Kick-off: UV disinfection robot

A hospital group wants a self-driving robot that disinfects cleaned rooms with ultraviolet light, so that no one has to push lamps from place to place. The group will run the robots itself and pay for their repair. Its own technicians must be able to change lamps and air filters from outside, a lamp within 15 minutes. Plan for 300 robots a year.

What it has to do:
- Give direct 254 nm light on all sides of each stopping place, over a height of at least 850 mm that starts no higher than 750 mm above the floor.
- Run from 24 V batteries, with 1,400 W drawn for the light during 2.25 hours. A 230 V socket must restore that run within 5 hours.
- Top up at the group's existing docks. These have two sprung poles, one above the other, 44 mm apart, with their middle 119 mm above the floor, and give 25 A at 29.2 V.
- Stay within 650 mm wide, 1,050 mm long, 1,900 mm high and 160 kg, and turn round within a 1.3 m circle.
- Drive at 1.2 m/s or more, and take 1:12 ramps with their foot and crest.
- Take a 250 N push toward its rear, 1.6 m above the floor, without damage and without falling over.
- Notice people at leg height on every side, then stop and put out the light. Stop functions must reach performance level d of ISO 13849-1.

It works in dry indoor rooms, is wiped daily with disinfectant, and stands in its own ultraviolet light.

We have a general machine shop, sheet metal, welding and coating, plastics and rubber processing, and electronics assembly. Regular suppliers cover castings, extrusions, mouldings, springs, batteries, drives and controls.

**Design reasoning**

**What the rooms ask**

The light sets the energy. Eight 150 W lamps behind 85% efficient electronics draw 1,200 / 0.85 = 1,412 W, or 3.18 kWh in 2.25 hours. The ramp sets the drive and the push sets the structure. I plan on 140 kg, with the centre of mass 26 mm behind the drive axle; that position is an estimate.

**Light on every side**

A flat panel of lamps would light one side only, so each stop would need a turn and a second exposure from the same charge. I stand eight lamps on a 260 mm circle round a 200 mm reflector. At least four of them are then in clear view from any direction. Each lamp is 1,000 mm long, and 980 mm is exposed, from 650 to 1,630 mm above the floor. Quartz sleeves protect the lamps.

**Turning in 1.3 metres**

Two driven wheels steer by their difference in speed. With the axle at the rear casters, the nose would sweep a 1.7 m circle. With the axle near the middle and casters at all four corners, the circle is 1.13 m.

Six wheels do not share a floor by themselves. At the foot of a 1:12 ramp, rigid drive wheels would hang 305 / 12 / 2 = 12.7 mm in the air. Each drive therefore sits in a swing arm, pivoted 180 mm ahead of its axle. It drops 19 mm and rises 12.6 mm. A 2.6 N/mm spring, preloaded by 74 mm and acting 256 mm from the pivot, gives 274 N at the tyre. The drive's own weight brings that to about 325 N.

**Torque and grip**

Climbing 1:12 takes 114 N, accelerating at 0.5 m/s² takes 70 N, and rolling at 2% takes 27 N. That is 211 N, or 6.6 N m a wheel on a 125 mm tyre. A 0.8 N m motor through a 13:1 gearbox at 90% gives 9.4 N m at 230 rpm, which is 1.5 m/s. The 25 N m gearbox covers the 18.5 N m peak.

At the ramp's foot each tyre still bears about 259 N, so a friction of 0.41 is enough going forward. In reverse the thrust takes 44 N off each tyre, and 0.49 is needed. The brake holds 1.5 x 13 = 19.5 N m with its power off, against 3.6 N m on the ramp.

The wheel overhangs its two 6004 bearings. The outer one carries 325 x 52 / 21 = 805 N, or 1.7 kN if a crest puts half the robot on one wheel, well under its static rating of about 5 kN.

**Two batteries**

With a single pack, a long exposure could strand the robot in a room. The lamps have their own 25.6 V, 150 Ah pack, of which a run uses 83%. The platform has a 24 V, 40 Ah pack, set low between the drives.

The lamp pack is 195 mm high and the bay between chassis plate and deck only 187 mm, so it stands on the deck. The charger gives 40 A, up to 10 A of it to the platform. Restoring 124 Ah at 30 A, and a flat platform pack at 10 A, takes about 4.1 hours before end-of-charge taper.

**A slot for the scanners**

One 270 degree scanner on the nose leaves the rear blind. Two, at the front left and rear right corners, see all round. Each needs a free band 38 mm high. The skirts end at 178 mm and the upper covers start at 218 mm, which leaves 1 mm above and below that band. The scan plane lies at 203.5 mm.

A depth camera looks out through the same slot. It shades a few degrees of the front scanner, which the rear scanner covers from beyond the robot's corner.

**A column that gets pushed**

Running the mast down to the deck would take the space of the ballasts. Instead, a folded 5 mm aluminium pedestal stands astride them. The mast is 100 x 5 mm 6061 tube. The push bends its foot by 250 N x 0.951 m = 238 N m; over 33,760 mm³ that is 7 MPa, against a yield of about 100 MPa beside a weld. The pedestal's feet see 312 N m, or 1.1 kN at each of four M8 screws.

A bare tower would take a hand 1.6 m up on a quartz sleeve. Four guards of 4 mm aluminium, two in front and two behind, therefore hang on spacers under the lamp plate, down to 1,561 mm. A palm across two of them stays 15 mm off the quartz. The gap between them is 42 mm, so a 28 mm sleeve still comes out.

Turned forward, the casters alone hold the robot against no more than 1,373 N x 0.251 m / 1.6 m = 215 N. The front casters lift earlier, as the sprung drives push up. Two tip stops of 8 mm steel are therefore welded under the chassis plate, inside the rear skirt and clear of the casters' swing. Reversing onto a 1:12 ramp takes 143 / 12 = 12 mm under them, so they stand 15 mm over the floor. They lie 394 mm behind the centre of mass. The lean across their gap is greatest with the casters turned back. It is then 10 degrees and takes 75 mm of that, with the centre of mass 0.4 m up, which is an estimate. The stops still hold 1,373 N x 0.319 m / 1.6 m = 274 N.

**Steel below, formed plastic outside**

The chassis is laser-cut and bent S235, welded and powder coated. Its 8 mm plate is thick enough to tap. The deck is 5 mm 5052, left bare as earth and heat sink.

Seven covers of 4 mm ABS are vacuum formed and painted. Injection moulds almost 0.8 m long make little sense for 300 sets. Forming asks for 3 degrees of draft and rounded corners, and a router cuts the openings. Screws come from below into 24 bonded blocks, so none shows on the covers' faces.

Wheel hubs, shafts and housings are turned. The tyres are nitrile rubber, cured onto their hubs. Silicone cups and rings hold the quartz.

Casters, gearmotors, scanners, batteries, inverter, ballasts and controllers are bought.

**Stopping and leads**

Two-channel stops reach a safety controller, which takes off the torque and drops the brakes and all three contactors. Two of those are in series in the lamp supply, with mirror contacts read back.

The lamp battery's main leads are 25 mm² for 58 A, with an 80 A fuse. Motor leads have slack for the arms' travel. Lamp leads rise inside the mast to sockets under the cap. Two filtered fans cool the lamp electronics: 212 W of loss needs about 64 m³/h for a 10 K rise. Their flow through the filters is still to be measured.

**Building and repairing it**

The welded chassis takes casters, drives, electronics and platform battery, then the deck with its scanners. Lamp supply, pedestal and mast follow. The rear enclosure and front shell go on next, then reflector, lamp plate, guards and lamps, and last the cap and skirts.

To change a lamp, a technician takes off the cap and pulls the socket and ring. The sleeve and lamp then lift 15 mm and leave sideways through a slot. Filters are changed from outside. With the rear skirt and one bar off, the platform battery slides out to the rear.

**Check against the brief**

- Light: not yet shown. 980 mm of lamp is exposed from 650 mm up, of which the guards leave 910 mm clear on all sides. That spares 60 mm over the 850 mm asked for the weaker output near the lower electrodes, which is to be measured; if it takes more, the guards must be shortened.
- 24 V, 1,400 W for 2.25 hours: met by calculation; battery ageing to be tested.
- Recharge in 5 hours: 4.1 hours calculated; the taper is to be tested.
- Dock: met, with poles 44 mm apart about 119 mm. Two flat packs need 190 Ah / 25 A, or about 8 hours, there.
- Size: met, 580 x 930 x 1,710 mm, or 587 mm wide with both front casters turned outward. Turning circle: met, 1.13 m. Mass: met, 140 kg.
- Speed: met, 1.5 m/s. Ramp: torque is sufficient; grip on a damp ramp, and in reverse, where the thrust unloads the tyres, is to be tested. At the crest the wheels need 12.7 mm of rise and have 12.6, so they just touch their rubber buffers; to be tested.
- Push without damage: to be tested. The mast is safe, and the guards keep a palm 1.6 m up off the quartz in front and behind; they and the flanges under the pedestal's feet are to be proof loaded. At the sides and lower down, keeping hands off the quartz is missed. Before release, a guard of slim steel bars must be added there. How it stays stiff over almost a metre, shades little light and lets a lamp out has still to be worked out.
- Push without falling: open. For a steady push the tip stops hold 274 N against 250 N, but that thin margin rests on an estimated centre of mass, which must be summed from the parts and weighed before release. A sudden push, which swings the robot onto them, and their ramp clearance are to be tested. Sideways I estimate only 145 N, so a label on top of the rear enclosure warns against pushing the tower sideways. The hazard remains: the group must be asked what sideways push to expect, and side stops may have to follow.
- People seen at leg height: met as drawn; the scanners' 1 mm margins are to be checked on formed covers. The stop that follows cuts drive and light, but its distance from 1.5 m/s must be worked out to set the scanners' fields. Performance level d: to be validated.
- Lamp in 15 minutes: to be tested. Filters from outside: met, as 120 mm filters sit behind 126 mm windows.
- Disinfectant and ultraviolet on the painted ABS, silicone, tablet and switches: to be tested.

Other trade-offs remain. The camera sees only 22 degrees upward, so near overhangs stay unseen: watching the path at the tower's height is missed. Before release, a second depth camera must be added on the cap. Its window, its lead down the mast and a plug that parts when the cap comes off have still to be worked out. The model does not yet have this camera or the guard of steel bars. The lamp battery and its electronics are reached only with the lamps out and the shell slid up the column.

design.py (build123d, millimetres) builds the pieces and their assembly, and ends with product, the parts list, where each made piece names the folder of its shop programs. Its other words: bodies: what moves as one, the first standing still; joins: how the copies of a body hold; joints: a tree, each at 0 in the pose drawn; stops: copies that meet at the end of a range; couples: gears, screws, belts and cables; rolls: how it runs on the floor; springs: their two ends; order: each copy with the way it comes from, and how far; show: about six seconds of the product at work; along: threaded on before the wire is fixed; yearly: how many are made in a year; spec: the ratings, loads, sizes and flows of such a product; drives: what moves each axis; harnesses: wires and cables with their ends, holds and runs, cut to length. Part 1 of 4:

FILE: design.py
"""UV-C disinfection robot: a two-wheel platform on four casters, a lamp module on its deck, and a tower of eight lamps.
The nose points to -y and the robot's left to +x; the tower stands on the z axis."""
from functools import cache
from math import cos, radians, sin, sqrt, tan

from build123d import *

# ---------------------------------------------------------------- covers
HALF_LENGTH, HALF_WIDTH, BODY_Y = 465, 290, 463
WALL, DRAFT = 4, 3  # all covers are vacuum formed over raised tools
RIM_Z = 218  # lower rim of shell and enclosure
SIDE_TAPER = 2.5  # the sides close in toward the rear
SHELL_X, ENCLOSURE_X = 280, 274  # half widths at the rim, beside the tower
SHELL_FRONT, SHELL_REAR, CREASE_R = -460, 325, 11  # both ends are round, and run into the sides
NOSE_R, SHELL_REAR_R = ((SHELL_X * cos(radians(SIDE_TAPER)) - y * sin(radians(SIDE_TAPER))) / (1 - s * sin(radians(SIDE_TAPER))) for s, y in ((-1, SHELL_FRONT), (1, SHELL_REAR)))
DOME_Y, DOME_Z, DOME_TILT, DOME_LONG_R, DOME_CROSS_R = -80, 594, 11, 4500, 1500
HOOD_X, HOOD_Z, HOOD_R, HOOD_EDGE_R = 276, 344, 24, 9
HOLLOW_R, BRIM_R = 6, 9  # inside corners of the formings, and the brims of their recesses
ENCLOSURE_Z, ENCLOSURE_R, ENCLOSURE_EDGE_R = 574, 36, 12
ENCLOSURE_EDGE = [(-60, RIM_Z - 10), (-175, 510, 30), (40, 558, 30), (100, 558)]  # where it ends under the shell: y, z, radius
SWEEP = [(-22, RIM_Z, 0), (-149, 490, 55), (45, 542, 120), (92, ENCLOSURE_Z + 2, 40)]  # the shell's swept edge: y, z, radius
COLLAR_Z, COLLAR_R, COLLAR_SLOPE, COLLAR_EDGE_R, COLLAR_HOLE, COLLAR_LAMP_HOLE = 650, 160, 16, 10, 206, 36  # it slides up the reflector, clear of the quartz
CONSOLE_Y, CONSOLE_Z, CONSOLE_TILT = -260, 542, 15.5  # floor of the tablet's recess
RECESS, RECESS_LEAN, NOTCH_Y, NOTCH_W = (201, 136), 38, 13, 58  # its leaning walls centre the tablet over its dock
TABLET, SCREEN = (200, 135, 7), (164, 120)
TABLET_BOSS, TABLET_LEAD_IN = (30, 1.5), 1  # the dock's boss, and the chamfers on it and on the tablet's pocket
BUTTON_X, BUTTON_Y, STOP_Y, BUTTON_HOLE = 140, -294, -362, 22.5  # holes to IEC 60947-5-1
BUTTON_TRAVEL, STOP_TRAVEL = 2, 4
CAP_Z, CAP_R, CAP_TOP_Z, CAP_TOP_R, CAP_TILT, CAP_CHAMFER, CAP_EDGE_R = 1630, 156, 1696, 122, 6.5, 39, 6
SCANNER_OPTICS, SCAN_MARGIN = (12, 50), 1  # a scanner's waist with its window, over its underside, and its room to skirts and rim
SKIRT_TOP = RIM_Z - (SCANNER_OPTICS[1] - SCANNER_OPTICS[0]) - 2 * SCAN_MARGIN  # a level ledge that both scanners look over
SKIRT_Z, SKIRT_EDGE_R, LEDGE = 50, 10, 36
SKIRT_BOW_Y, SKIRT_BOW_R, SKIRT_END, SKIRT_CORNER_R = -200, 210, 35, 25  # the side skirts end so many degrees round the bow
SKIRT_JOINT_X, SKIRT_GAP = 200, 2  # seams of the rear skirt
ARCH_Y, ARCH_Z, ARCH_R = -192, 140, 22
FRONT_SKIRT_Y, FRONT_SKIRT_Z, FRONT_SKIRT_R, FRONT_SKIRT_X, FRONT_SKIRT_EDGE_R = -432, 45, 365, 188, 8
FRONT_SKIRT_STEP, SCANNER_NOTCH = (181, 122), (146, 158)  # x, z
DOCK_Z, DOCK, DOCK_DEPTH, DOCK_BRIM_R = 119, (92, 88), 40, 6  # charging recess
CONTACT, CONTACT_R, CONTACT_PITCH, DOCK_PAD, DOCK_R = (28, 20, 10), 2, 44, (38, 72, 19), 5
CONTACT_RIBS, CONTACT_GROOVE = 5, (1.5, 0.5)
DOCK_BLOCK, DOCK_BORE, CONTACT_THREAD = (66, 84, 11), 11, (6, 12, 15)  # thread: size, tapped, drilled
CONTACT_BOSS = (DOCK_BORE - 0.2, DOCK_BLOCK[2] + 0.1)  # it stands proud of the block, so the terminal clamps metal alone
FILTER_WINDOW, HATCH, HATCH_Z = (126, 126), (124, 156), 444  # rear of the enclosure
WARNING, WARNING_Y = (160, 80, 0.5), 385  # label on the enclosure's top, behind the shell
BLOCK, BLOCK_SCREW, INSERT_D = (26, 24, 10), 16, 6  # bonded screw blocks, and the screw's distance from the wall

# ---------------------------------------------------------------- axes
WHEEL_D, WHEEL_W, TRACK, AXLE_Y = 125, 32, 445, 35  # drive wheels
AXLE_Z = WHEEL_D / 2
PIVOT_Y, PIVOT_Z, DROOP, BUMP = AXLE_Y - 180, AXLE_Z, 6, 4  # the wheels drop 19 and rise 12.5; the foot of a 1:12 ramp asks 13
CASTER_SPAN, CASTER_TRACK, TRAIL, CASTER_W, CASTER_STEM = 305, 405, 28, 34, 30
REAR_CASTER_TRACK = 384  # as wide as still swivels inside the closed skirts
SCANNER_X, SCANNER_Y, SCANNER_Z, SCANNER_D = 218, 402, RIM_Z - SCAN_MARGIN - SCANNER_OPTICS[1], 94
SCANNER_W, SCANNER_BACK, SCANNER_H, SCANNER_HOLES = 102, 59, 152, [(x, z) for x in (-30, 30) for z in (75, 140)]

# ---------------------------------------------------------------- chassis
STEEL, HEAVY, THIN = 3, 4, 2  # sheet thicknesses
FLOOR_Z, FLOOR_T, DECK_Z, DECK_T = 150, 8, 345, 5  # chassis plate and deck are thick enough to tap
FLOOR_TOP, DECK_TOP = FLOOR_Z + FLOOR_T, DECK_Z + DECK_T
FRAME_X, FRAME_Y, PLATE_X = 212, 273, 235  # outer faces of rails and bulkheads, from the middle of the axle
DECK_BOLT = (202, FRAME_Y - 24)
NOSE_Y = FRONT_SKIRT_Y + DOCK_DEPTH + WALL + 12  # front face of the nose plate
CAMERA, CAMERA_Z, CAMERA_POST_L = (90, 25, 25), 204, 25  # flush with the front skirt, it sees 22 degrees up under the shell's rim: 1 m high at 2 m
DOCK_SCREWS = [(x, z) for x in (-25, 25) for z in (-30, 18)]
DRIVE_PACK, DRIVE_PACK_Y, TUB_X, TUB_END = (115, 380, 160), 112, 63, 440  # the pack has 2.5 of room a side in its tub
PAD, PAD_R, PAD_GAP = (30, 30, 9), 4, 6  # EPDM foam, squeezed by a third: about 70 N each
LINER = (300, 15, 3)  # soft felt guides the pack, and gives as it swells
TUB_FRONT, DOOR, BAR, BAR_PITCH, BAR_Z = DRIVE_PACK_Y - DRIVE_PACK[1] / 2 - PAD_GAP, (122, 66), (164, 30), 146, 181  # it slides out through the rear bulkhead
RAIL_WINDOW, RAIL_WINDOW_PITCH, RAIL_WINDOW_Z, BAY_COVER, BAY_COVER_PITCH = (184, 92), 290, 222, (212, 108), 198
BAY_SCREW_Z = RIM_Z - 14  # a key reaches them between skirt and rim
STAY_Z, STAY_W, STAY_GAP = SKIRT_Z + 10, (12, 40), 1.5  # its foot, its widths below and above, and its gap to the skirt
SIDE_STAYS_Y, REAR_STAY_X = (-100, 140), 80
TIP_STOP_X, TIP_STOP_Z, TIP_STOP_L = 105, 15, (30, 70)  # reversing onto a 1:12 ramp asks 12 under them; their lengths below and above
SHELF_Y, SHELF_L, SHELF_SCREW_X = 30, 340, 78
SHELF_Z = SKIRT_Z + STEEL + DRIVE_PACK[2] + PAD_GAP + THIN
WELD_NUT, WELD_NUT_HOLE = (14, 6.5, 0.9), 10.5  # DIN 929 M8: flats, height, and the collar that centres it in its hole

# ---------------------------------------------------------------- drives
RATIO = 13
CARRIER_X, CARRIER_W, CARRIER_WEB = 124, 76, 44
CHEEK_X = CARRIER_X + CARRIER_W / 2  # the face that bears the bearing housing
GEARBOX, GEARBOX_R, GEARBOX_BOLTS, GEARBOX_SPIGOT, MOTOR_Z = (58, 62), 7, 48, 6.5, 136
MOTOR_X = CHEEK_X - HEAVY - GEARBOX[0] / 2
GEARBOX_SPACER = (6.4, 12, CARRIER_W - 2 * HEAVY - GEARBOX[0])
MOTOR_D, MOTOR_L, MOTOR_PCD, MOTOR_SHAFT, BRAKE_L, BRAKE_PCD, ENCODER_L, ENCODER_PCD = 58, 96, 70, 8, 30, 48, 18, 46
BEARING = (20, 42, 12)  # 6004-2RS
SEAL = (25, 35, 7)  # DIN 3760
SPACER_L, HOUSING_D, HOUSING_L, HOUSING_FLANGE = 9, 54, 43, 8
INNER_SPACER, OUTER_SPACER, SPACER_EDGE, LEAD_IN = (BEARING[0] + 0.1, SEAL[0]), (36, BEARING[1] - 0.1), 0.4, 0.5
BEARING_X = CHEEK_X - HEAVY + GEARBOX_SPIGOT
HUB_X, HUB_D = (TRACK - WHEEL_W) / 2, 109
TAIL_D, TAIL_L, COLLAR_D, COLLAR_L = 14, 36, 25, 4
SHAFT_L = HUB_X + WHEEL_W - 1 - BEARING_X
SHAFT_THREAD = (6, 16, 20)  # size, tapped, drilled
WHEEL_KEY, TAIL_KEY = (6, 22, 3.5), (5, 25, 3)  # DIN 6885: width, length, depth in the shaft
PIVOT_D, BUSH_D, SLEEVE_OD, PIVOT_SLEEVE_L, PIVOT_GAP = 12, 16, 22, 81, 85
SPRING_X, SPRING_Y, SPRING_Z, SEAT_T, SEAT_H, SEAT_THREAD = 132, AXLE_Y + 76, 50, 3, 28, 6
SPRING_WIRE, SPRING_D, SPRING_COILS, SPRING_FREE = 3.5, 44, 9, 168  # 2.6 N/mm: with the drive's weight 325 N at the tyre, and 225 N at full droop
SPRING_L = FLOOR_Z - SPRING_Z - 2 * SEAT_T
CARRIER_TAIL = SPRING_Y - AXLE_Y + 25
BUMP_BUFFER, BUMP_STUD = (25, 25), 12
REBOUND_X, REBOUND_BUFFER, REBOUND_WASHER, REBOUND_SLOT, REBOUND_ROD = 100, (5.8, 20, 10), (6.4, 18, 1.6), (28, 8), (6, 170)
REBOUND_Z = PIVOT_Z + (FLOOR_TOP - PIVOT_Z + (SPRING_Y - PIVOT_Y + REBOUND_BUFFER[1] / 2) * sin(radians(DROOP))) / cos(radians(DROOP))

# ---------------------------------------------------------------- lamp module
PEDESTAL_Z, PEDESTAL_X, PEDESTAL_FOOT_X, PEDESTAL_L, PEDESTAL_T, PEDESTAL_BOLT = 634, 100, 198, 190, 5, (228, 70)
WEB_Y, WEB_Z = -85, 455
LAMP_PACK, LAMP_PACK_Y, STRAP_PITCH, STRAP_W, STRAP_SCREW_X = (380, 240, 195), 232, 170, 30, 203
PANEL_Y, PANEL_X, PANEL_TOP, FAN_X, FAN_Z = 432, 212, 530, 142, 445
FAN, FAN_T, FAN_BORE, FAN_HOLES, GUARD_T = (120, 120), 25, 114, 105, 4
ISOLATOR_AT, INLET_AT, RELEASE_AT, EARTH_AT = (15, 482), (-28, 392), (-38, 440), (-70, 410)  # x, z on the service panel
BALLAST, BALLAST_PITCH, BALLAST_Y = (60, 200, 45), 68, -8
POWER_BOARD, LAMP_BOARD = (105, 176, (-47.5, -9), (2, -20), (31, 3)), (150, 90)  # sizes, and posts besides those at the corners
BOARD_T, BOARD_R, BOARD_INSET, STANDOFF_L = 1.6, 3, 5, 10
DRIVE_FUSE_AT, DOCK_FUSE_AT, FUSE_PEG = (-24, -9), (-14, -78), 2.4  # holders for ISO 8820-3 blades on the power board
GROMMET_AT, DOCK_GROMMET_AT, SWITCH_GROMMET_AT = (160, -122), (45, -330), (0, 392)
GROMMET_HOLE, DOCK_GROMMET_HOLE, SMALL_GROMMET_HOLE, CAMERA_GROMMET_HOLE = 40, 28, 20, 19
GROMMETS = {GROMMET_HOLE: (34, 48), DOCK_GROMMET_HOLE: (22, 32), SMALL_GROMMET_HOLE: (11, 23), CAMERA_GROMMET_HOLE: (15, 22)}  # bore, and across the lips
TIE_H, LUG_T, TERMINAL_SPACER = 5, 2, (6, 13, 15, 10, 10)  # thread, flats, length, stud, tapped
LOCK_WASHERS = {4: (4.3, 8, 0.5), 5: (5.3, 10, 0.6), 6: (6.4, 11, 0.7)}  # DIN 6798 A

# ---------------------------------------------------------------- tower
LAMPS, LAMP_R, LAMP_D, LAMP_L, SLEEVE_D, SLEEVE_L = 8, 130, 19, 1000, 28, 1000  # the sleeve stands 4.5 deep in each plate, with 2 of end play
REFLECTOR_D, REFLECTOR_T, REFLECTOR_GAP = 200, 1, 11  # the black flanges show in the gaps at its ends
REFLECTOR_SEAM, REFLECTOR_SCREW_ANGLE = 1, 8  # at the rear
PLATE_D, PLATE_T, TOP_PLATE_Z, PLATE_SLOT, FOOT_PLATE_T, POCKET_DEPTH = 300, 6, 1633, SLEEVE_D + 1, 8, 6
MAST_Z = PEDESTAL_Z + FOOT_PLATE_T
REFLECTOR_L = TOP_PLATE_Z - MAST_Z - 2 * REFLECTOR_GAP
MAST_D, MAST_WALL, MAST_PCD, MAST_SPIGOT, MAST_BORE, MAST_SEAT = 100, 5, 150, 90, 76, 7
MAST_L = TOP_PLATE_Z - MAST_Z - 2 * MAST_SEAT
FLANGE_D, FLANGE_BORE, FLANGE_T, FLANGE_H, FLANGE_SCREW_Z = REFLECTOR_D - 2 * REFLECTOR_T - 0.2, 184, 10, 28, 20
RING_D, RING_FLANGE, RING_SKIRT, RING_ROOF, RING_NECK, RING_TAB = 32, (40, 3), 9, 0.5, (24, 10), (10, 2.5, 14)
LIP_GRIP, LIP_RELIEF = 0.2, 0.2  # rings and cups touch the glass by one narrow lip
CUP_H, CUP_FLOOR, CUP_SEAT, CUP_GRIP, CUP_LIP = 14, 1.5, 8, 0.3, (42, 10.6)  # the lip presses up under the shell's collar
COLLAR_SEAL = (FLANGE_D - 0.3, 215, 5.5)  # silicone foam, squeezed by 27%
RETAINER_D, RETAINER_PCD, RETAINER_VENTS, GLAND_D = 227, 200, (18, 56, 6), 20  # vents: diameter, circle, count
QUARTZ_GUARD, QUARTZ_GUARD_FOOT, QUARTZ_GUARD_SCREWS = (154, 80, 72), (108, 44), (122, 26)  # distance from the axis, width, depth under the lamp plate; foot's end and width; screws' distance and pitch

# ---------------------------------------------------------------- bought units
# Each: its case (x, y, z), the pitch of its screws (x, y), and where it stands.
COMPUTER = (112, 124, 48), (90, 140), (-148, -124, FLOOR_TOP)
ROUTER = (100, 90, 28), (80, 106), (-148, 208, FLOOR_TOP)
CONTROLLER = (112, 140, 36), (88, 156), (0, -5, SHELF_Z)
INVERTER = (290, 140, 80), (308, 110), (-25, -208, DECK_TOP)
CHARGER = (240, 104, 66), (258, 80), (0, -342, DECK_TOP)
FUSE = (84, 30, 20), (100, 0), (120, 378, DECK_TOP)
CONTACTOR, CONTACTOR_PITCH = (46, 52), (60, 0)
DRIVE_CONTACTOR_AT, LAMP_CONTACTORS_AT = (0, -197, FLOOR_TOP), [(195, y, DECK_TOP) for y in (-180, -256)]
CONTACTOR_POLES, LINK_W, STUD_L = 24, 16, 12
PRECHARGE = (50, 16, 16), (62, 0), (180, -300, DECK_TOP)
AERIAL, AERIALS_AT = (36, 14, 14, 70), [(-160, -335), (125, 400)]  # base and whip: diameter, height
SAFETY, SAFETY_AT, RAIL_L = (96, 90, 80), (148, 207, FLOOR_TOP), 130
END_CLAMP = (50, 10, 12.5)  # across the rail, along it, and its top over the rail's foot
FOOT_T, SUNK_HEAD, CLINCH_HOLE = 3, 11.2, 5.4  # foot plates; head of ISO 10642 M5; hole of an M4 clinch nut
CLEAR = {3: 3.4, 4: 4.5, 5: 5.5, 6: 6.6, 8: 9, 10: 10.5, 12: 12.5}  # clearance holes
PITCH = {3: 0.5, 4: 0.7, 5: 0.8, 6: 1, 8: 1.25, 10: 1.5, 12: 1.75, 20: 1.5, 22: 1}


# ================================================================ shared features
def slope(degrees):
    return tan(radians(degrees))


def rounded(corners):
    """A face through corners (u, v) or (u, v, radius)."""
    face = Face(Wire.make_polygon([c[:2] for c in corners]))
    for u, v, *radius in corners:
        if radius and radius[0]:
            face = face.fillet_2d(radius[0], [face.vertices().sort_by_distance((u, v, 0))[0]])
    return face if face.normal_at().Z > 0 else -face


def bend_radius(t):
    return {THIN: 2, STEEL: 3, HEAVY: 5, PEDESTAL_T: 6}[t]


def folded(line, t):
    """The section of a sheet of thickness t that is bent along this middle line."""
    points, r = [Vector(p) for p in line], bend_radius(t)
    ways = [(b - a).normalized() for a, b in zip(points, points[1:])]
    left, right = [], []
    for point, before, after in zip(points, [ways[0], *ways], [*ways, ways[-1]]):
        mitre = Vector(0, 0, 1).cross(before + after) * (t / 2 / (1 + before.dot(after)))
        turn = before.cross(after).Z
        radii = (0, 0) if abs(turn) < 1e-6 else (r, r + t) if turn > 0 else (r + t, r)
        left.append((*tuple(point + mitre)[:2], radii[0]))
        right.append((*tuple(point - mitre)[:2], radii[1]))
    return rounded(left + right[::-1])


def both_sides(half):
    """A whole outline from the corners of its +x half."""
    return half + [(-u, *rest) for u, *rest in reversed(half)]


def grid(pitch, at=(0, 0)):
    """Two or four places about a middle."""
    return sorted({(at[0] + i * pitch[0] / 2, at[1] + j * pitch[1] / 2) for i in (-1, 1) for j in (-1, 1)})


def circle_of(d, count, start=0):
    return [(d / 2 * cos(radians(start + 360 * k / count)), d / 2 * sin(radians(start + 360 * k / count))) for k in range(count)]


def discs(d, places=((0, 0),), plane=Plane.XY):
    """A sketch of circles, for holes and bosses."""
    with BuildSketch(plane) as sketch:
        with Locations(*places):
            Circle(d / 2)
    return sketch.sketch


def panes(size, r, places=((0, 0),), plane=Plane.XY):
    """A sketch of rectangles with round corners, for windows, pockets and cases."""
    with BuildSketch(plane) as sketch:
        with Locations(*places):
            RectangleRounded(*size[:2], r) if r else Rectangle(*size[:2])
    return sketch.sketch


def slots(size, places=((0, 0),), plane=Plane.XY, rotation=0):
    with BuildSketch(plane) as sketch:
        with Locations(*places):
            SlotOverall(*size, rotation=rotation)
    return sketch.sketch


def hexagon(across_flats, z=0):
    with BuildSketch(level(z)) as sketch:
        RegularPolygon(across_flats / 2, 6, major_radius=False)
    return sketch.sketch


def level(z):
    """Sketch plane with x and y at a height; it faces up."""
    return Plane.XY.offset(z)


def front(y):
    """Sketch plane with x and z; it faces the nose."""
    return Plane.XZ.offset(-y)


def side(x):
    """Sketch plane with y and z; it faces the robot's left."""
    return Plane.YZ.offset(x)


def half_section(*corners):
    """The section (r, z) of a round piece, to revolve about z."""
    return Plane.XZ * rounded(corners)


def ring_section(bore, d, z0, z1, c=0.0):
    """The section of a ring, with its four edges chamfered by c."""
    a, b = bore / 2, d / 2
    if not c:
        return half_section((a, z0), (b, z0), (b, z1), (a, z1))
    return half_section((a + c, z0), (b - c, z0), (b, z0 + c), (b, z1 - c), (b - c, z1), (a + c, z1), (a, z1 - c), (a, z0 + c))


CUT = Mode.SUBTRACT


# ================================================================ covers
def side_x(half_width, y, z=RIM_Z):
    """Where a cover's side lies at y and z."""
    return half_width - y * slope(SIDE_TAPER) - (z - RIM_Z) * slope(DRAFT)


def drafted(plan, z0, z1, edge_r, inset):
    """A drafted block with a rounded top edge. plan is its outline at z0; it runs on 20 lower, as trimming stock."""
    with BuildPart() as block:
        with BuildSketch(level(z0 - 20)):
            add(plan)
            offset(amount=20 * slope(DRAFT) - inset)
        extrude(amount=z1 - inset - z0 + 20, taper=DRAFT)
        if edge_r:
            fillet(block.edges().group_by(Axis.Z)[-1], edge_r - inset)
    return block.part


DOME = Pos(0, DOME_Y, DOME_Z) * Rot(DOME_TILT, 0, 0)
CONSOLE = Pos(0, CONSOLE_Y, CONSOLE_Z) * Rot(CONSOLE_TILT, 0, 0)


@cache
def dome(inset):
    """All that lies under the shell's crowned top."""
    reach = 400
    sag = DOME_CROSS_R - sqrt((DOME_CROSS_R - inset) ** 2 - reach ** 2)
    long_axis = Axis((0, 0, -DOME_LONG_R), (1, 0, 0))
    with BuildSketch(Plane.XZ) as section:
        with BuildLine():
            Bezier((-reach, -sag), (0, sag - 2 * inset), (reach, -sag))
            Polyline((reach, -sag), (reach, -600), (-reach, -600), (-reach, -sag))
        make_face()
    with BuildPart() as crown:
        revolve(section.sketch.face().rotate(long_axis, -14), long_axis, 28)
    return crown.part.moved(DOME)


def on_dome(x, y):
    """The place of a control on the shell's top, z along the surface's normal."""
    point, normal = max(dome(0).solid().find_intersection_points(Axis((x, y, 0), (0, 0, 1))), key=lambda hit: hit[0].Z)
    return Plane(point, x_dir=Vector(0, 1, 0).cross(normal), z_dir=normal).location


def collar(inset):
    foot, lean = 470, inset / cos(radians(COLLAR_SLOPE))
    with BuildPart() as cone:
        with BuildSketch(Plane.YZ):
            add(rounded([(0, foot), (COLLAR_R + (COLLAR_Z - foot) * slope(COLLAR_SLOPE) - lean, foot),
                         (COLLAR_R + inset * slope(COLLAR_SLOPE) - lean, COLLAR_Z - inset, COLLAR_EDGE_R - inset), (0, COLLAR_Z - inset)]))
        revolve(axis=Axis.Z)
    return cone.part


def tablet_recess(inset):
    """The tablet's bed with its finger notch."""
    depth, lean, play = 18, RECESS_LEAN, (RECESS[0] - TABLET[0]) / 2
    x, y = TABLET[0] / 2, TABLET[1] / 2
    floor = rounded([(-x, -y, 11), (x, -y, 11), (x, NOTCH_Y - NOTCH_W / 2, 26), (x + NOTCH_W * 0.7, NOTCH_Y, 16), (x, NOTCH_Y + NOTCH_W / 2, 26), (x, y, 11), (-x, y, 11)])
    with BuildPart() as recess:
        with BuildSketch(level(-inset)):
            add(floor)
            offset(amount=play + inset * slope(45 - lean / 2))
        extrude(amount=depth + inset)
        draft(recess.faces().filter_by(Plane.XY, reverse=True), level(-inset), -lean)
        fillet(recess.edges().group_by(Axis.Z)[0], HOLLOW_R + inset)
    return recess.part.moved(CONSOLE)


@cache
def shell_body(inset):
    """The white shell as a solid: its outside at inset 0, the room in it at inset WALL."""
    with BuildSketch() as plan:
        with BuildLine():
            nose = CenterArc((0, SHELL_FRONT + NOSE_R), NOSE_R, 180 - SIDE_TAPER, 180 + 2 * SIDE_TAPER)
            tail = CenterArc((0, SHELL_REAR - SHELL_REAR_R), SHELL_REAR_R, SIDE_TAPER, 180 - 2 * SIDE_TAPER)
            Line(nose @ 1, tail @ 0)
            Line(tail @ 1, nose @ 0)
        make_face()
    hood_plan = rounded([(-120, 35 - HALF_LENGTH, 20), (-10, -HALF_LENGTH, 200), (HOOD_X, -HALF_LENGTH, HOOD_R), (HOOD_X, -200, 20), (-120, -200, 20)])
    walls, hood = drafted(plan.sketch, RIM_Z, 700, 0, inset), drafted(hood_plan, RIM_Z, HOOD_Z, HOOD_EDGE_R, inset)
    crown, neck, recess = dome(inset), collar(inset), tablet_recess(inset)
    with BuildPart() as body:
        add(walls)
        add(crown, mode=Mode.INTERSECT)
        fillet(body.faces().sort_by(Axis.Z)[-1].edges(), CREASE_R - inset)
        add(neck)
        fillet([e for e in body.edges(Select.LAST) if e.geom_type == GeomType.BSPLINE], 4 + inset)
        add(hood)
        fillet(body.edges(Select.NEW).filter_by_position(Axis.Z, RIM_Z, HOOD_Z + 1), HOLLOW_R + inset)
        add(recess, mode=CUT)
        fillet(body.edges(Select.NEW), BRIM_R - inset)
    return body.part


def sweep_opening():
    """What is trimmed from the shell's sides and rear, seen from the side."""
    (y0, z0, _), (y1, z1, _) = SWEEP[:2]
    return rounded([(y0 - (y1 - y0) / 4, z0 - (z1 - z0) / 4), *SWEEP[1:], (400, SWEEP[-1][1]), (400, z0 - (z1 - z0) / 4)])


CONTROLS = [on_dome(-BUTTON_X, BUTTON_Y), on_dome(BUTTON_X, BUTTON_Y), on_dome(0, STOP_Y)]


@cache
def make_shell():
    outside, room, opening = shell_body(0), shell_body(WALL), sweep_opening()
    with BuildPart() as shell:
        add(outside)
        add(room, mode=CUT)
        split(bisect_by=level(RIM_Z))
        extrude(Plane.YZ * opening, 400, both=True, mode=CUT)
        with BuildSketch(level(COLLAR_Z)):
            Circle(COLLAR_HOLE / 2)
            with PolarLocations(LAMP_R, LAMPS):
                Circle(COLLAR_LAMP_HOLE / 2)
        extrude(amount=6, both=True, mode=CUT)
        with Locations(*CONTROLS, CONSOLE):
            Cylinder(BUTTON_HOLE / 2, 10, mode=CUT)
    return shell.part


@cache
def enclosure_body(inset):
    """The grey enclosure as a solid, with the step that hoods the rear scanner."""
    ahead = -240
    plan = rounded([(s * side_x(ENCLOSURE_X, y), y, ENCLOSURE_R) for s, y in ((-1, ahead), (1, ahead), (1, BODY_Y), (-1, BODY_Y))])
    hood_plan = rounded([(-HOOD_X, -130, 20), (-100, -130, 20), (-100, HALF_LENGTH, 60), (-HOOD_X, HALF_LENGTH, HOOD_R)])
    box, hood = drafted(plan, RIM_Z, ENCLOSURE_Z, ENCLOSURE_EDGE_R, inset), drafted(hood_plan, RIM_Z, HOOD_Z, HOOD_EDGE_R, inset)
    with BuildPart() as body:
        add(box)
        add(hood)
        fillet(body.edges(Select.NEW).filter_by_position(Axis.Z, RIM_Z, HOOD_Z + 1), HOLLOW_R + inset)
    return body.part


def enclosure_opening():
    """What is trimmed from the enclosure's front, seen from the side."""
    y, z = ENCLOSURE_EDGE[-1]
    return rounded([*ENCLOSURE_EDGE[:-1], (y, z, 8), (y, 620), (-400, 620), (-400, ENCLOSURE_EDGE[0][1])])


def rear_openings():
    """Windows through which the fans' filter mats are changed, and the hatch for the isolator and the mains inlet"""
    return panes(FILTER_WINDOW, 8, grid((2 * FAN_X, 0), (0, FAN_Z))) + panes(HATCH, 12, [(0, HATCH_Z)])


@cache
def make_enclosure():
    outside, room = enclosure_body(0), enclosure_body(WALL)
    with BuildPart() as enclosure:
        add(outside)
        add(room, mode=CUT)
        split(bisect_by=level(RIM_Z))
        extrude(Plane.YZ * enclosure_opening(), 400, both=True, mode=CUT)
        extrude(front(BODY_Y) * rear_openings(), 30, mode=CUT)
    return enclosure.part


def skirt_plan(inset=0):
    x, y = HALF_WIDTH - inset, HALF_LENGTH - inset
    bow, corner = SKIRT_BOW_Y - SKIRT_BOW_R + inset, max(SKIRT_CORNER_R - inset, 8)
    return rounded([(-x, bow, SKIRT_BOW_R - inset), (x, bow, SKIRT_BOW_R - inset), (x, y, corner), (-x, y, corner)])


def skirt_body(inset):
    return drafted(skirt_plan(), SKIRT_Z, SKIRT_TOP, SKIRT_EDGE_R, inset)


def ledge_opening():
    """What is trimmed from the skirts' top, with the bay of the rear scanner."""
    return (skirt_plan(LEDGE) + discs(SCANNER_D + 8, [(-SCANNER_X, SCANNER_Y)])).faces()[0]


def arch_opening():
    """The arch in which a front caster swivels, seen from the side."""
    return rounded([(ARCH_Y + 4, 20), (ARCH_Y - 14, ARCH_Z, ARCH_R), (-500, ARCH_Z), (-500, 20)])


def skirt_end(r):
    """A point of the left skirt's front end, which is square to its wall, at r from the bow's centre."""
    return HALF_WIDTH - SKIRT_BOW_R + r * cos(radians(SKIRT_END)), SKIRT_BOW_Y - r * sin(radians(SKIRT_END))


def skirt(x0, x1):
    """The part of the ring of side and rear skirts that lies between x0 and x1."""
    outside, room = skirt_body(0), skirt_body(WALL)
    with BuildPart() as ring:
        add(outside)
        add(room, mode=CUT)
        extrude(ledge_opening(), 300, dir=(0, 0, 1), mode=CUT)
        extrude(Plane.YZ * arch_opening(), 400, both=True, mode=CUT)
        extrude(rounded(both_sides([skirt_end(0), skirt_end(500)])), 300, mode=CUT)
        extrude(level(SKIRT_Z) * rounded([(x0, 500), (x0, 0), (x0 / 1.5, -400), (x1 / 1.5, -400), (x1, 0), (x1, 500)]), 300, mode=Mode.INTERSECT)
    return ring.part


def make_left_skirt():
    return skirt(SKIRT_JOINT_X + SKIRT_GAP, 2 * HALF_WIDTH)


def make_right_skirt():
    return skirt(-2 * HALF_WIDTH, -SKIRT_JOINT_X - SKIRT_GAP)


def make_rear_skirt():
    return skirt(-SKIRT_JOINT_X, SKIRT_JOINT_X)


FRONT_SKIRT_AXIS = Pos(0, FRONT_SKIRT_Y + FRONT_SKIRT_R)


@cache
def front_skirt_body(inset):
    """The front skirt as a solid. It is drawn off its tool toward the nose, so its ledge slopes and its recess has draft."""
    low, rise, lean = FRONT_SKIRT_Z - 20, 4, 4
    top = SKIRT_TOP - 2 - inset
    wall = [(FRONT_SKIRT_R - inset - (z - FRONT_SKIRT_Z) * slope(DRAFT), z) for z in (low, top)]
    outline = half_section((0, low - 15), (wall[0][0] - 140, low - 15), wall[0], (*wall[1], FRONT_SKIRT_EDGE_R - inset),
                           (wall[1][0] - 140, top + 140 * slope(rise)), (0, top + 140 * slope(rise))).edges().sort_by(Axis.X)
    section = Face(Wire([*outline[:-1], Edge.make_spline([outline[-1] @ t for t in (0, 0.5, 1)])]))
    with BuildPart() as recess:
        grow = inset + 10 * slope(lean)
        extrude(panes((DOCK[0] + 2 * grow, DOCK[1] + 2 * grow), 7 + grow), 10 + DOCK_DEPTH + inset, taper=lean)
        fillet(recess.edges().group_by(Axis.Z)[-1], 3.5 + inset)
    with BuildPart() as body:
        revolve(section.moved(FRONT_SKIRT_AXIS * Rot(0, 0, -140)), Axis.Z.located(FRONT_SKIRT_AXIS), 100)
        add(recess.part.moved(Pos(0, FRONT_SKIRT_Y - 10, DOCK_Z) * Rot(-90, 0, 0)), mode=CUT)
        fillet(body.edges(Select.NEW), DOCK_BRIM_R - inset)
    return body.part


def front_skirt_outline():
    """Seen from ahead: a step at each end for the casters, and a notch for the scanner."""
    (step_x, step_z), (notch_x, notch_z), x = FRONT_SKIRT_STEP, SCANNER_NOTCH, FRONT_SKIRT_X
    end = [(step_x, FRONT_SKIRT_Z), (step_x, step_z - 8, 12), (x, step_z)]
    return rounded([*end, (x, notch_z), (notch_x, notch_z, 14), (notch_x, 220), (-x, 220), *[(-u, *rest) for u, *rest in reversed(end)]])


def dock_window():
    return panes((DOCK_PAD[0] + 2, DOCK_PAD[1] + 2), 6, [(0, DOCK_Z)])


def make_front_skirt():
    outside, room = front_skirt_body(0), front_skirt_body(WALL)
    with BuildPart() as panel:
        add(outside)
        add(room, mode=CUT)
        extrude(front(-300) * front_skirt_outline(), 200, mode=Mode.INTERSECT)
        extrude(FRONT_SKIRT_AXIS * discs(2 * (FRONT_SKIRT_R - LEDGE), plane=level(SKIRT_TOP)), 2 * WALL, both=True, mode=CUT)
        extrude(front(-300) * dock_window(), 200, mode=CUT)
    return panel.part


@cache
def cap_body(inset):
    """The cap as a solid: an upright rim under a chamfered top that falls toward the nose."""
    run = 60
    top_r = CAP_TOP_R - inset * slope(CAP_CHAMFER / 2)
    with BuildPart() as roof:
        with BuildSketch(Plane.YZ):
            add(rounded([(0, -inset), (top_r, -inset, CAP_EDGE_R - inset), (top_r + run, -inset - run * slope(CAP_CHAMFER)), (top_r + run, -150), (0, -150)]))
        revolve(axis=Axis.Z)
    with BuildPart() as body:
        with BuildSketch(Plane.YZ):
            Polygon((0, -20), (CAP_R - inset + 20 * slope(DRAFT), -20), (CAP_R - inset - 100 * slope(DRAFT), 100), (0, 100), align=None)
        revolve(axis=Axis.Z)
        add(roof.part.moved(Pos(0, -2, CAP_TOP_Z - CAP_Z) * Rot(CAP_TILT, 0, 0)), mode=Mode.INTERSECT)
        fillet(body.edges().filter_by(GeomType.BSPLINE), CAP_EDGE_R - inset)
    return body.part


@cache
def make_cap():
    outside, room = cap_body(0), cap_body(WALL)
    with BuildPart() as cap:
        add(outside)
        add(room, mode=CUT)
        split(bisect_by=Plane.XY)
    return cap.part


BLOCK_SECTION = [(BLOCK_SCREW - BLOCK[0], 0), (BLOCK_SCREW, 0), (BLOCK_SCREW - BLOCK[2] * slope(DRAFT), BLOCK[2]), (BLOCK_SCREW - BLOCK[0], BLOCK[2])]


def make_cover_block():
    """Bonded inside a cover with its leaning face, +x; the screw comes up the z axis into a brass insert."""
    with BuildPart() as block:
        extrude(Plane.XZ * rounded(BLOCK_SECTION), BLOCK[1] / 2, both=True)
        extrude(discs(INSERT_D), BLOCK[2], mode=CUT)
    return block.part


def on_flat(x, y, z, facing):
    """A block's place on a flat wall whose inner face passes through x, y, z."""
    return Pos(x, y, z) * Rot(0, 0, facing) * Pos(-BLOCK_SCREW, 0)


def on_bow(y, r, z, facing):
    """A block's place inside a wall that is curved with the inner radius r about (0, y)."""
    return Pos(0, y, z) * Rot(0, 0, facing) * Pos(sqrt(r ** 2 - BLOCK[1] ** 2 / 4) - BLOCK_SCREW, 0)


def on_sides(half_width, ys):
    return [on_flat(s * (side_x(half_width, y, DECK_TOP) - WALL), y, DECK_TOP, 90 - s * (90 - SIDE_TAPER)) for y in ys for s in (1, -1)]


SKIRT_LEAN = (FLOOR_TOP - SKIRT_Z) * slope(DRAFT) + WALL
SKIRT_TABS = (-110, 150, 330)
SKIRT_BLOCKS = {
    "Left skirt": [on_flat(HALF_WIDTH - SKIRT_LEAN, y, FLOOR_TOP, 0) for y in SKIRT_TABS],
    "Right skirt": [on_flat(SKIRT_LEAN - HALF_WIDTH, y, FLOOR_TOP, 180) for y in SKIRT_TABS],
    "Rear skirt": [on_flat(x, HALF_LENGTH - SKIRT_LEAN, FLOOR_TOP, 90) for x in (-130, 130)],
    "Front skirt": [on_bow(FRONT_SKIRT_Y + FRONT_SKIRT_R, FRONT_SKIRT_R - (FLOOR_TOP - FRONT_SKIRT_Z) * slope(DRAFT) - WALL, FLOOR_TOP, 270 + a) for a in (-21, -14, 14, 21)],
}
NOSE_ROOM_R = NOSE_R - (DECK_TOP - RIM_Z) * slope(DRAFT) - WALL
DECK_BLOCKS = {
    "Shell": [on_bow(SHELL_FRONT + NOSE_R, NOSE_ROOM_R, DECK_TOP, 270 + a) for a in (85, -85, -14, 14)],
    "Enclosure": on_sides(ENCLOSURE_X, [-32, 215]),
}
CAP_BLOCKS = [on_bow(0, CAP_R - (TOP_PLATE_Z + PLATE_T - CAP_Z) * slope(DRAFT) - WALL, TOP_PLATE_Z + PLATE_T, a + b) for a in (0, 180) for b in (-22.5, 22.5)]


def plan_of(*groups):
    """The x and y of places."""
    return [(place.position.X, place.position.Y) for group in groups for place in group]


# ================================================================ chassis
CASTERS = {f"{end} {hand}": (s * track / 2, AXLE_Y + t * CASTER_SPAN) for end, t, track in (("front", -1, CASTER_TRACK), ("rear", 1, REAR_CASTER_TRACK))
           for hand, s in (("left", 1), ("right", -1))}
SCANNERS = [Pos(s * SCANNER_X, -s * SCANNER_Y, SCANNER_Z) * Rot(0, 0, 135 - s * 90) for s in (1, -1)]
PEDESTAL_BOLTS = grid((2 * PEDESTAL_BOLT[0], 2 * PEDESTAL_BOLT[1]))
BRACKET_SCREWS = grid((56, 0), (0, SCANNER_BACK + 18))
POWER_BOARD_AT = (150, -107)
RAIL_WINDOWS = grid((RAIL_WINDOW_PITCH, 0), (0, RAIL_WINDOW_Z - FLOOR_TOP))
SHELF_SCREWS = grid((2 * SHELF_SCREW_X, SHELF_L - 120), (0, SHELF_Y))
BAY_SCREWS = grid((BAY_COVER_PITCH, 0), (0, BAY_SCREW_Z - RAIL_WINDOW_Z))
BAR_SCREWS = grid((BAR_PITCH, 0))


def board_holes(size, at=(0, 0)):
    return grid((size[0] - 2 * BOARD_INSET, size[1] - 2 * BOARD_INSET), at) + [(at[0] + x, at[1] + y) for x, y in size[2:]]


def screws_of(unit):
    return grid(*unit[1:])


def make_chassis_plate():
    tab_x, rear = HALF_WIDTH - SKIRT_LEAN - 4, HALF_LENGTH - SKIRT_LEAN - 4
    tabs = [corner for y in SKIRT_TABS for corner in ((PLATE_X, y - 22, 6), (tab_x, y - 16, 6), (tab_x, y + 16, 6), (PLATE_X, y + 22, 6))]
    outline = both_sides([(60, NOSE_Y + STEEL), (60, -410, 6), (150, -383, 10), (150, -305, 20), (PLATE_X, -305, 30), *tabs, (PLATE_X, 375, 20), (150, rear, 10),
                          (DOOR[0] / 2, rear, 6), (DOOR[0] / 2, TUB_FRONT - 1, 4)])
    with BuildPart() as plate:
        with BuildSketch():
            add(rounded(outline))
            add(panes((70, 88), 6, grid((2 * MOTOR_X, 0), (0, AXLE_Y))), mode=CUT)
            add(discs(DOCK_GROMMET_HOLE, [DOCK_GROMMET_AT]), mode=CUT)
            add(discs(CLEAR[12], CASTERS.values()), mode=CUT)
            add(discs(CLEAR[5], plan_of(*SKIRT_BLOCKS.values())), mode=CUT)
            add(discs(CLEAR[SEAT_THREAD], grid((2 * SPRING_X, 0), (0, SPRING_Y))), mode=CUT)
            add(slots(REBOUND_SLOT, grid((2 * REBOUND_X, 0), (0, SPRING_Y + 2.5)), rotation=90), mode=CUT)
            add(discs(5, SHELF_SCREWS), mode=CUT)
            add(discs(4, screws_of(COMPUTER) + screws_of(ROUTER) + grid(CONTACTOR_PITCH, DRIVE_CONTACTOR_AT) + grid((0, RAIL_L - 18), SAFETY_AT)), mode=CUT)
            add(discs(3, board_holes(POWER_BOARD, POWER_BOARD_AT)), mode=CUT)
        extrude(amount=FLOOR_T)
    return plate.part


def bulkhead(track, openings):
    """A Z section across the chassis; its foot doubles the plate over a pair of casters. The origin is over the axle."""
    y, height = STEEL / 2 - FRAME_Y, DECK_Z - FLOOR_TOP
    with BuildPart() as wall:
        extrude(Plane.YZ * folded([(-CASTER_SPAN - 22, STEEL / 2), (y, STEEL / 2), (y, height - STEEL / 2), (y + 38, height - STEEL / 2)], STEEL), FRAME_X + 12, both=True)
        extrude(Plane.XZ * rounded(both_sides([(FRAME_X + 12, 0), (FRAME_X + 12, 20), (FRAME_X + 4, 30), (FRAME_X + 4, height)])), 400, mode=Mode.INTERSECT)
        extrude(Plane.XZ * openings, 400, mode=CUT)
        extrude(discs(CLEAR[12], grid((track, 0), (0, -CASTER_SPAN))), STEEL, mode=CUT)
        extrude(discs(WELD_NUT_HOLE, grid((2 * DECK_BOLT[0], 0), (0, -DECK_BOLT[1])), level(height)), -STEEL, mode=CUT)
    return wall.part


def make_bulkhead():
    return bulkhead(CASTER_TRACK, panes((160, 140), 20, grid((204, 0), (0, 93))))


def make_rear_bulkhead():
    """With the drive battery's doorway, and clinch nuts for the bar across it."""
    windows, door = panes((96, 136), 16, grid((268, 0), (0, 95))), panes((DOOR[0], 2 * DOOR[1]), 6)
    return bulkhead(REAR_CASTER_TRACK, windows + door + discs(CLINCH_HOLE, [(x, BAR_Z - FLOOR_TOP) for x, _ in BAR_SCREWS]))


def make_battery_bar():
    """Shuts the doorway, and squeezes the drive battery lengthwise between two pads."""
    with BuildPart() as bar:
        extrude(panes(BAR, 6), STEEL)
        extrude(discs(CLEAR[4], BAR_SCREWS), STEEL, mode=CUT)
    return bar.part


def make_side_rail():
    """The side of the electronics bay, whose plugs, fuses and units are reached through its windows; the pedestal is bolted to its flange through the deck."""
    x, height, half = FRAME_X - STEEL / 2, DECK_Z - FLOOR_TOP, FRAME_Y - STEEL
    with BuildPart() as rail:
        extrude(Plane.XZ * folded([(x, 0), (x, height - STEEL / 2), (PEDESTAL_BOLT[0] + 12, height - STEEL / 2)], STEEL), half, both=True)
        extrude(panes((200, 24), 3, grid((2 * half, 0), (0, height)), Plane.YZ), 300, mode=CUT)
        extrude(discs(WELD_NUT_HOLE, [(u, s * (v - AXLE_Y)) for u, v in PEDESTAL_BOLTS[2:] for s in (1, -1)], level(height)), -STEEL, mode=CUT)
        extrude(panes(RAIL_WINDOW, 8, RAIL_WINDOWS, Plane.YZ), 300, mode=CUT)
        extrude(discs(3, [(y + u, z + v) for y, z in RAIL_WINDOWS for u, v in BAY_SCREWS], Plane.YZ), 300, mode=CUT)
    return rail.part


def make_bay_cover():
    with BuildPart() as cover:
        extrude(panes(BAY_COVER, 8), THIN)
        extrude(discs(CLEAR[3], BAY_SCREWS), THIN, mode=CUT)
    return cover.part


def make_skirt_stay():
    """Welded under the chassis plate, it takes a kick on the skirt's lower edge; x = 0 is the outside of that edge."""
    low, top = (-WALL - STAY_GAP - (z - SKIRT_Z) * slope(DRAFT) for z in (STAY_Z, FLOOR_Z))
    with BuildPart() as stay:
        extrude(Plane.XZ * rounded([(low - STAY_W[0], STAY_Z, 4), (low, STAY_Z, 4), (top, FLOOR_Z, 2), (top - STAY_W[1], FLOOR_Z)]), STEEL / 2, both=True)
    return stay.part


def make_tip_stop():
    """Welded under the chassis plate, clear of a rear caster's swing, it meets the floor before the robot can fall back; x = 0 is the outside of the skirt's lower edge."""
    low, top = (-WALL - STAY_GAP - (z - SKIRT_Z) * slope(DRAFT) for z in (TIP_STOP_Z, FLOOR_Z))
    with BuildPart() as stop:
        extrude(Plane.XZ * rounded([(low - TIP_STOP_L[0], TIP_STOP_Z, 6), (low, TIP_STOP_Z, 6), (top, FLOOR_Z), (top - TIP_STOP_L[1], FLOOR_Z)]), FLOOR_T / 2, both=True)
    return stop.part


def make_battery_tub():
    """A channel that is shut at the front; it ties the two sides of the plate's slot."""
    height, x, y = FLOOR_Z - SKIRT_Z, TUB_X - STEEL / 2, TUB_FRONT - STEEL / 2
    with BuildPart() as tub:
        extrude(front(TUB_END) * folded([(-x, height), (-x, STEEL / 2), (x, STEEL / 2), (x, height)], STEEL), TUB_END - y - 8)
        extrude(Plane.YZ * folded([(y, height), (y, STEEL / 2), (0, STEEL / 2)], STEEL), x - 8, both=True)
        extrude(discs(10, grid((0, 300), (0, DRIVE_PACK_Y))), STEEL, mode=CUT)  # drains
    return tub.part


def make_pivot_bracket():
    """A clevis under the chassis plate, about the pivot's axis; the screw's shoulder bears on the inner ear, -x."""
    x, top = (PIVOT_GAP + HEAVY) / 2, FLOOR_Z - PIVOT_Z
    with BuildPart() as bracket:
        extrude(Plane.XZ * folded([(-x, -15), (-x, top - HEAVY / 2), (x, top - HEAVY / 2), (x, -15)], HEAVY), 35, both=True)
        extrude(Plane.YZ * rounded(both_sides([(14, -15, 12), (35, top - 22), (35, top)])), 60, both=True, mode=Mode.INTERSECT)
        extrude(discs(PIVOT_D, plane=Plane.YZ), 60, mode=CUT)
        extrude(discs(10.2, plane=Plane.YZ), -60, mode=CUT)
    return bracket.part


def make_nose_plate():
    """Carries the charging block and the camera."""
    camera = CAMERA_Z - DOCK_Z
    with BuildPart() as plate:
        with BuildSketch():
            add(panes((100, camera + 60), 8, [(0, camera / 2 - 14)]))
            add(discs(CLEAR[4], DOCK_SCREWS), mode=CUT)
            add(panes((32, 70), 6), mode=CUT)
            add(discs(CLEAR[3], grid((45, 0), (0, camera))), mode=CUT)
            add(discs(CAMERA_GROMMET_HOLE, [(0, camera)]), mode=CUT)
        extrude(amount=STEEL)
    return plate.part


def make_charging_block():
    """The insulator; its pad stands through the floor of the front skirt's recess."""
    with BuildPart() as block:
        extrude(panes(DOCK_BLOCK, DOCK_R), DOCK_BLOCK[2])
        extrude(panes(DOCK_PAD, DOCK_R), DOCK_PAD[2])
        extrude(panes((CONTACT[0] + 0.2, CONTACT[1] + 0.2), CONTACT_R, grid((0, CONTACT_PITCH)), level(DOCK_BLOCK[2])), CONTACT[2], mode=CUT)
        extrude(discs(DOCK_BORE, grid((0, CONTACT_PITCH))), DOCK_BLOCK[2], mode=CUT)
        extrude(discs(4, DOCK_SCREWS), DOCK_BLOCK[2], mode=CUT)
    return block.part


CONTACT_GROOVES = [((k - CONTACT_RIBS / 2) * CONTACT[0] / CONTACT_RIBS, 0) for k in range(1, CONTACT_RIBS)]


def make_charging_contact():
    """A ribbed pad, whose boss passes through the block to the terminal."""
    (d, tapped, drilled), (boss_d, boss_l) = CONTACT_THREAD, CONTACT_BOSS
    with BuildPart() as contact:
        extrude(panes(CONTACT, CONTACT_R), CONTACT[2])
        extrude(panes((CONTACT_GROOVE[0], CONTACT[1]), 0, CONTACT_GROOVES, level(CONTACT[2])), -CONTACT_GROOVE[1], mode=CUT)
        extrude(discs(boss_d), -boss_l)
        extrude(discs(d, plane=level(-boss_l)), tapped, mode=CUT)
        extrude(discs(d - PITCH[d], plane=level(-boss_l)), drilled, mode=CUT)
    return contact.part


def make_battery_clamp():
    """Bridges the drive battery, which slides under it, and is the shelf and heat sink of the motor controller."""
    x, top = TUB_X - THIN / 2, SHELF_Z - FLOOR_TOP
    with BuildPart() as clamp:
        extrude(Plane.XZ * folded(both_sides([(SHELF_SCREW_X + 10, THIN / 2), (x, THIN / 2), (x, top - THIN / 2)]), THIN), SHELF_L / 2, both=True)
        extrude(discs(CLEAR[5], [(u, v - SHELF_Y) for u, v in SHELF_SCREWS]), THIN, mode=CUT)
        extrude(discs(CLINCH_HOLE, [(u, v - SHELF_Y) for u, v in screws_of(CONTROLLER)], level(top)), -THIN, mode=CUT)
    return clamp.part


def make_battery_pad():
    with BuildPart() as pad:
        extrude(panes(PAD, PAD_R), PAD[2])
    return pad.part


def make_scanner_bracket():
    """Hangs from the deck behind a scanner, in the scanner's frame; slots let the scan plane be levelled."""
    y, top = SCANNER_BACK + STEEL / 2, DECK_Z - SCANNER_Z
    with BuildPart() as bracket:
        extrude(Plane.YZ * folded([(y, 60), (y, top - STEEL / 2), (y + 25, top - STEEL / 2)], STEEL), 40, both=True)
        fillet(bracket.edges().filter_by(Axis.Y).group_by(Axis.Z)[0], 6)
        extrude(slots((9, CLEAR[5]), SCANNER_HOLES, front(y), 90), STEEL, both=True, mode=CUT)
        extrude(slots((56, 30), [(0, 108)], front(y)), STEEL, both=True, mode=CUT)
        extrude(discs(CLEAR[5], BRACKET_SCREWS, level(top)), -STEEL, mode=CUT)
    return bracket.part

# ================================================================ drives
def make_carrier_cheek():
    """A side of the swing arm, about the wheel's axis; its tail carries the spring's shelf."""
    pivot, shelf = (PIVOT_Y - AXLE_Y, PIVOT_Z - AXLE_Z), SPRING_Z - AXLE_Z
    outline = [(36, -33, 30), (-36, -33, 30), (pivot[0] - 17, -15, 14), (pivot[0] - 17, 15, 14), (-36, 33, 30), (40, 33, 10), (CARRIER_TAIL, shelf + 8, 4), (CARRIER_TAIL, shelf - 8, 4)]
    with BuildPart() as cheek:
        with BuildSketch(Plane.YZ):
            add(rounded(outline))
            add(discs(BEARING[1] + 0.4), mode=CUT)
            add(discs(CLEAR[6], grid((GEARBOX_BOLTS, GEARBOX_BOLTS))), mode=CUT)
            add(discs(SLEEVE_OD + 0.2, [pivot]), mode=CUT)
        extrude(amount=HEAVY)
    return cheek.part


def make_carrier_bridge():
    """Ties the cheeks behind the gearbox; the spring and the rebound rod stand on its shelf, which has holes for either hand."""
    shelf, y = SPRING_Z - AXLE_Z - HEAVY / 2, SPRING_Y - AXLE_Y
    with BuildPart() as bridge:
        extrude(Plane.YZ * folded([(CARRIER_WEB, 24), (CARRIER_WEB, shelf), (CARRIER_TAIL - 2, shelf)], HEAVY), CARRIER_W / 2 - HEAVY, both=True)
        extrude(discs(CLEAR[SEAT_THREAD], grid((2 * (SPRING_X - CARRIER_X), 0), (0, y))), -40, mode=CUT)
        extrude(discs(6, grid((2 * (CARRIER_X - REBOUND_X), 0), (0, y))), -40, mode=CUT)
    return bridge.part


def make_pivot_sleeve():
    with BuildPart() as sleeve:
        revolve(ring_section(BUSH_D, SLEEVE_OD, 0, PIVOT_SLEEVE_L, LEAD_IN))
    return sleeve.part


SEAT_SPIGOT = SPRING_D / 2 - SPRING_WIRE - 0.5
SEAT_PROFILE = [(BUMP_BUFFER[0] / 2, SEAT_H), (SEAT_SPIGOT, SEAT_T + 4), (SEAT_SPIGOT, SEAT_T), (SPRING_D / 2, SEAT_T)]


def make_spring_seat():
    """Its cone leads the spring on; the upper one carries the bump buffer, which the lower one meets."""
    with BuildPart() as seat:
        revolve(half_section(*SEAT_PROFILE, (SEAT_PROFILE[-1][0], 0), (SEAT_THREAD / 2, 0), (SEAT_THREAD / 2, SEAT_H)))
    return seat.part


def make_spring():
    with BuildPart() as spring:
        revolve(ring_section(SPRING_D - 2 * SPRING_WIRE, SPRING_D, 0, SPRING_L))
    return spring.part


HOUSING_SEAT = BEARING_X - CHEEK_X + 2 * BEARING[2] + SPACER_L
HOUSING_INSIDE = [(BEARING[1] / 2 + LEAD_IN, 0), (BEARING[1] / 2, LEAD_IN), (BEARING[1] / 2, HOUSING_SEAT), (SEAL[1] / 2, HOUSING_SEAT),
                  (SEAL[1] / 2, HOUSING_L - LEAD_IN), (SEAL[1] / 2 + LEAD_IN, HOUSING_L)]
HOUSING_OUTSIDE = [(HOUSING_D / 2 - 1, HOUSING_L), (HOUSING_D / 2, HOUSING_L - 1), (HOUSING_D / 2, HOUSING_FLANGE)]


def make_bearing_housing():
    """Both 6004 seats, H7, are one bore; it also takes the gearbox's spigot, which shuts the outer rings in."""
    with BuildPart() as housing:
        revolve(half_section(*HOUSING_INSIDE, *HOUSING_OUTSIDE, (GEARBOX[1], HOUSING_FLANGE), (GEARBOX[1], 0)))
        extrude(panes((GEARBOX[1], GEARBOX[1]), GEARBOX_R), HOUSING_L, mode=Mode.INTERSECT)
        extrude(discs(CLEAR[6], grid((GEARBOX_BOLTS, GEARBOX_BOLTS))), HOUSING_FLANGE, mode=CUT)
    return housing.part


SHAFT_OUT = [(9.2, SHAFT_L), (9.985, SHAFT_L - 0.8), (9.985, 2 * BEARING[2] + SPACER_L + 1), (10.005, 2 * BEARING[2] + SPACER_L), (10.005, 0), (COLLAR_D / 2, 0)]  # hub 20 f7, bearings 20 k6
SHAFT_IN = [(6.2, -COLLAR_L - TAIL_L), (6.985, 0.8 - COLLAR_L - TAIL_L), (6.985, -COLLAR_L), (COLLAR_D / 2, -COLLAR_L)]  # 14 f7 in the gearbox
KEYS = [(WHEEL_KEY, BEARING[0] / 2 - WHEEL_KEY[2], SHAFT_L - 15), (TAIL_KEY, TAIL_D / 2 - TAIL_KEY[2], -COLLAR_L - TAIL_L / 2 - 1)]  # key, its floor, its middle


def make_wheel_shaft():
    with BuildPart() as shaft:
        revolve(half_section((0, SHAFT_L), *SHAFT_OUT, *reversed(SHAFT_IN), (0, -COLLAR_L - TAIL_L)))
        for (width, length, _), floor, z in KEYS:
            extrude(slots((length, width), [(0, z)], side(floor), 90), 10, mode=CUT)
        d, tapped, drilled = SHAFT_THREAD
        extrude(discs(d, plane=level(SHAFT_L)), -tapped, mode=CUT)
        extrude(discs(d - PITCH[d], plane=level(SHAFT_L)), -drilled, mode=CUT)
    return shaft.part


def make_inner_spacer():
    """One lies between the bearings, one between bearing and hub, where the seal runs on it."""
    with BuildPart() as spacer:
        revolve(ring_section(*INNER_SPACER, 0, SPACER_L, SPACER_EDGE))
    return spacer.part


def make_outer_spacer():
    with BuildPart() as spacer:
        revolve(ring_section(*OUTER_SPACER, 0, SPACER_L, SPACER_EDGE))
    return spacer.part


HUB_KEYWAY, HUB_HOLES = BEARING[0] / 2 + 2.8, (20, 68, 6)  # holes: diameter, circle, count


def make_wheel_hub():
    with BuildPart() as hub:
        revolve(ring_section(BEARING[0], HUB_D, 0, WHEEL_W, LEAD_IN))  # 20 H7
        extrude(panes((HUB_KEYWAY, WHEEL_KEY[0]), 0, [(HUB_KEYWAY / 2, 0)]), WHEEL_W, mode=CUT)
        extrude(discs(HUB_HOLES[0], circle_of(*HUB_HOLES[1:])), WHEEL_W, mode=CUT)
    return hub.part


def make_tread():
    with BuildPart() as tread:
        revolve(half_section((HUB_D / 2, 0.5), (WHEEL_D / 2 - 0.5, 0.5, 3), (WHEEL_D / 2, WHEEL_W / 2), (WHEEL_D / 2 - 0.5, WHEEL_W - 0.5, 3), (HUB_D / 2, WHEEL_W - 0.5)))
    return tread.part


# ================================================================ lamp module
DECK_BOLTS = grid((2 * DECK_BOLT[0], 2 * DECK_BOLT[1]), (0, AXLE_Y))
STRAP_SCREWS = grid((2 * STRAP_SCREW_X, STRAP_PITCH), (0, LAMP_PACK_Y))
PANEL_SCREWS = [(x, PANEL_Y - 16) for x in (-190, -55, 55, 190)]
BALLASTS = [(BALLAST, (0, BALLAST[1] + 14), ((k - 1.5) * BALLAST_PITCH, BALLAST_Y, DECK_TOP)) for k in range(LAMPS // 2)]
LAMP_CONTACTORS = [(CONTACTOR, CONTACTOR_PITCH, at) for at in LAMP_CONTACTORS_AT]
LINK_PITCH = LAMP_CONTACTORS_AT[0][1] - LAMP_CONTACTORS_AT[1][1] - CONTACTOR_POLES
SCANNER_SCREWS = [scanner * Pos(x, y, DECK_TOP - SCANNER_Z) for scanner in SCANNERS for x, y in BRACKET_SCREWS]
MAST_BOLTS, MAST_EARTH = circle_of(MAST_PCD, 6), circle_of(MAST_PCD, 1, 30)
LAMP_BOARD_Z = WEB_Z + 60
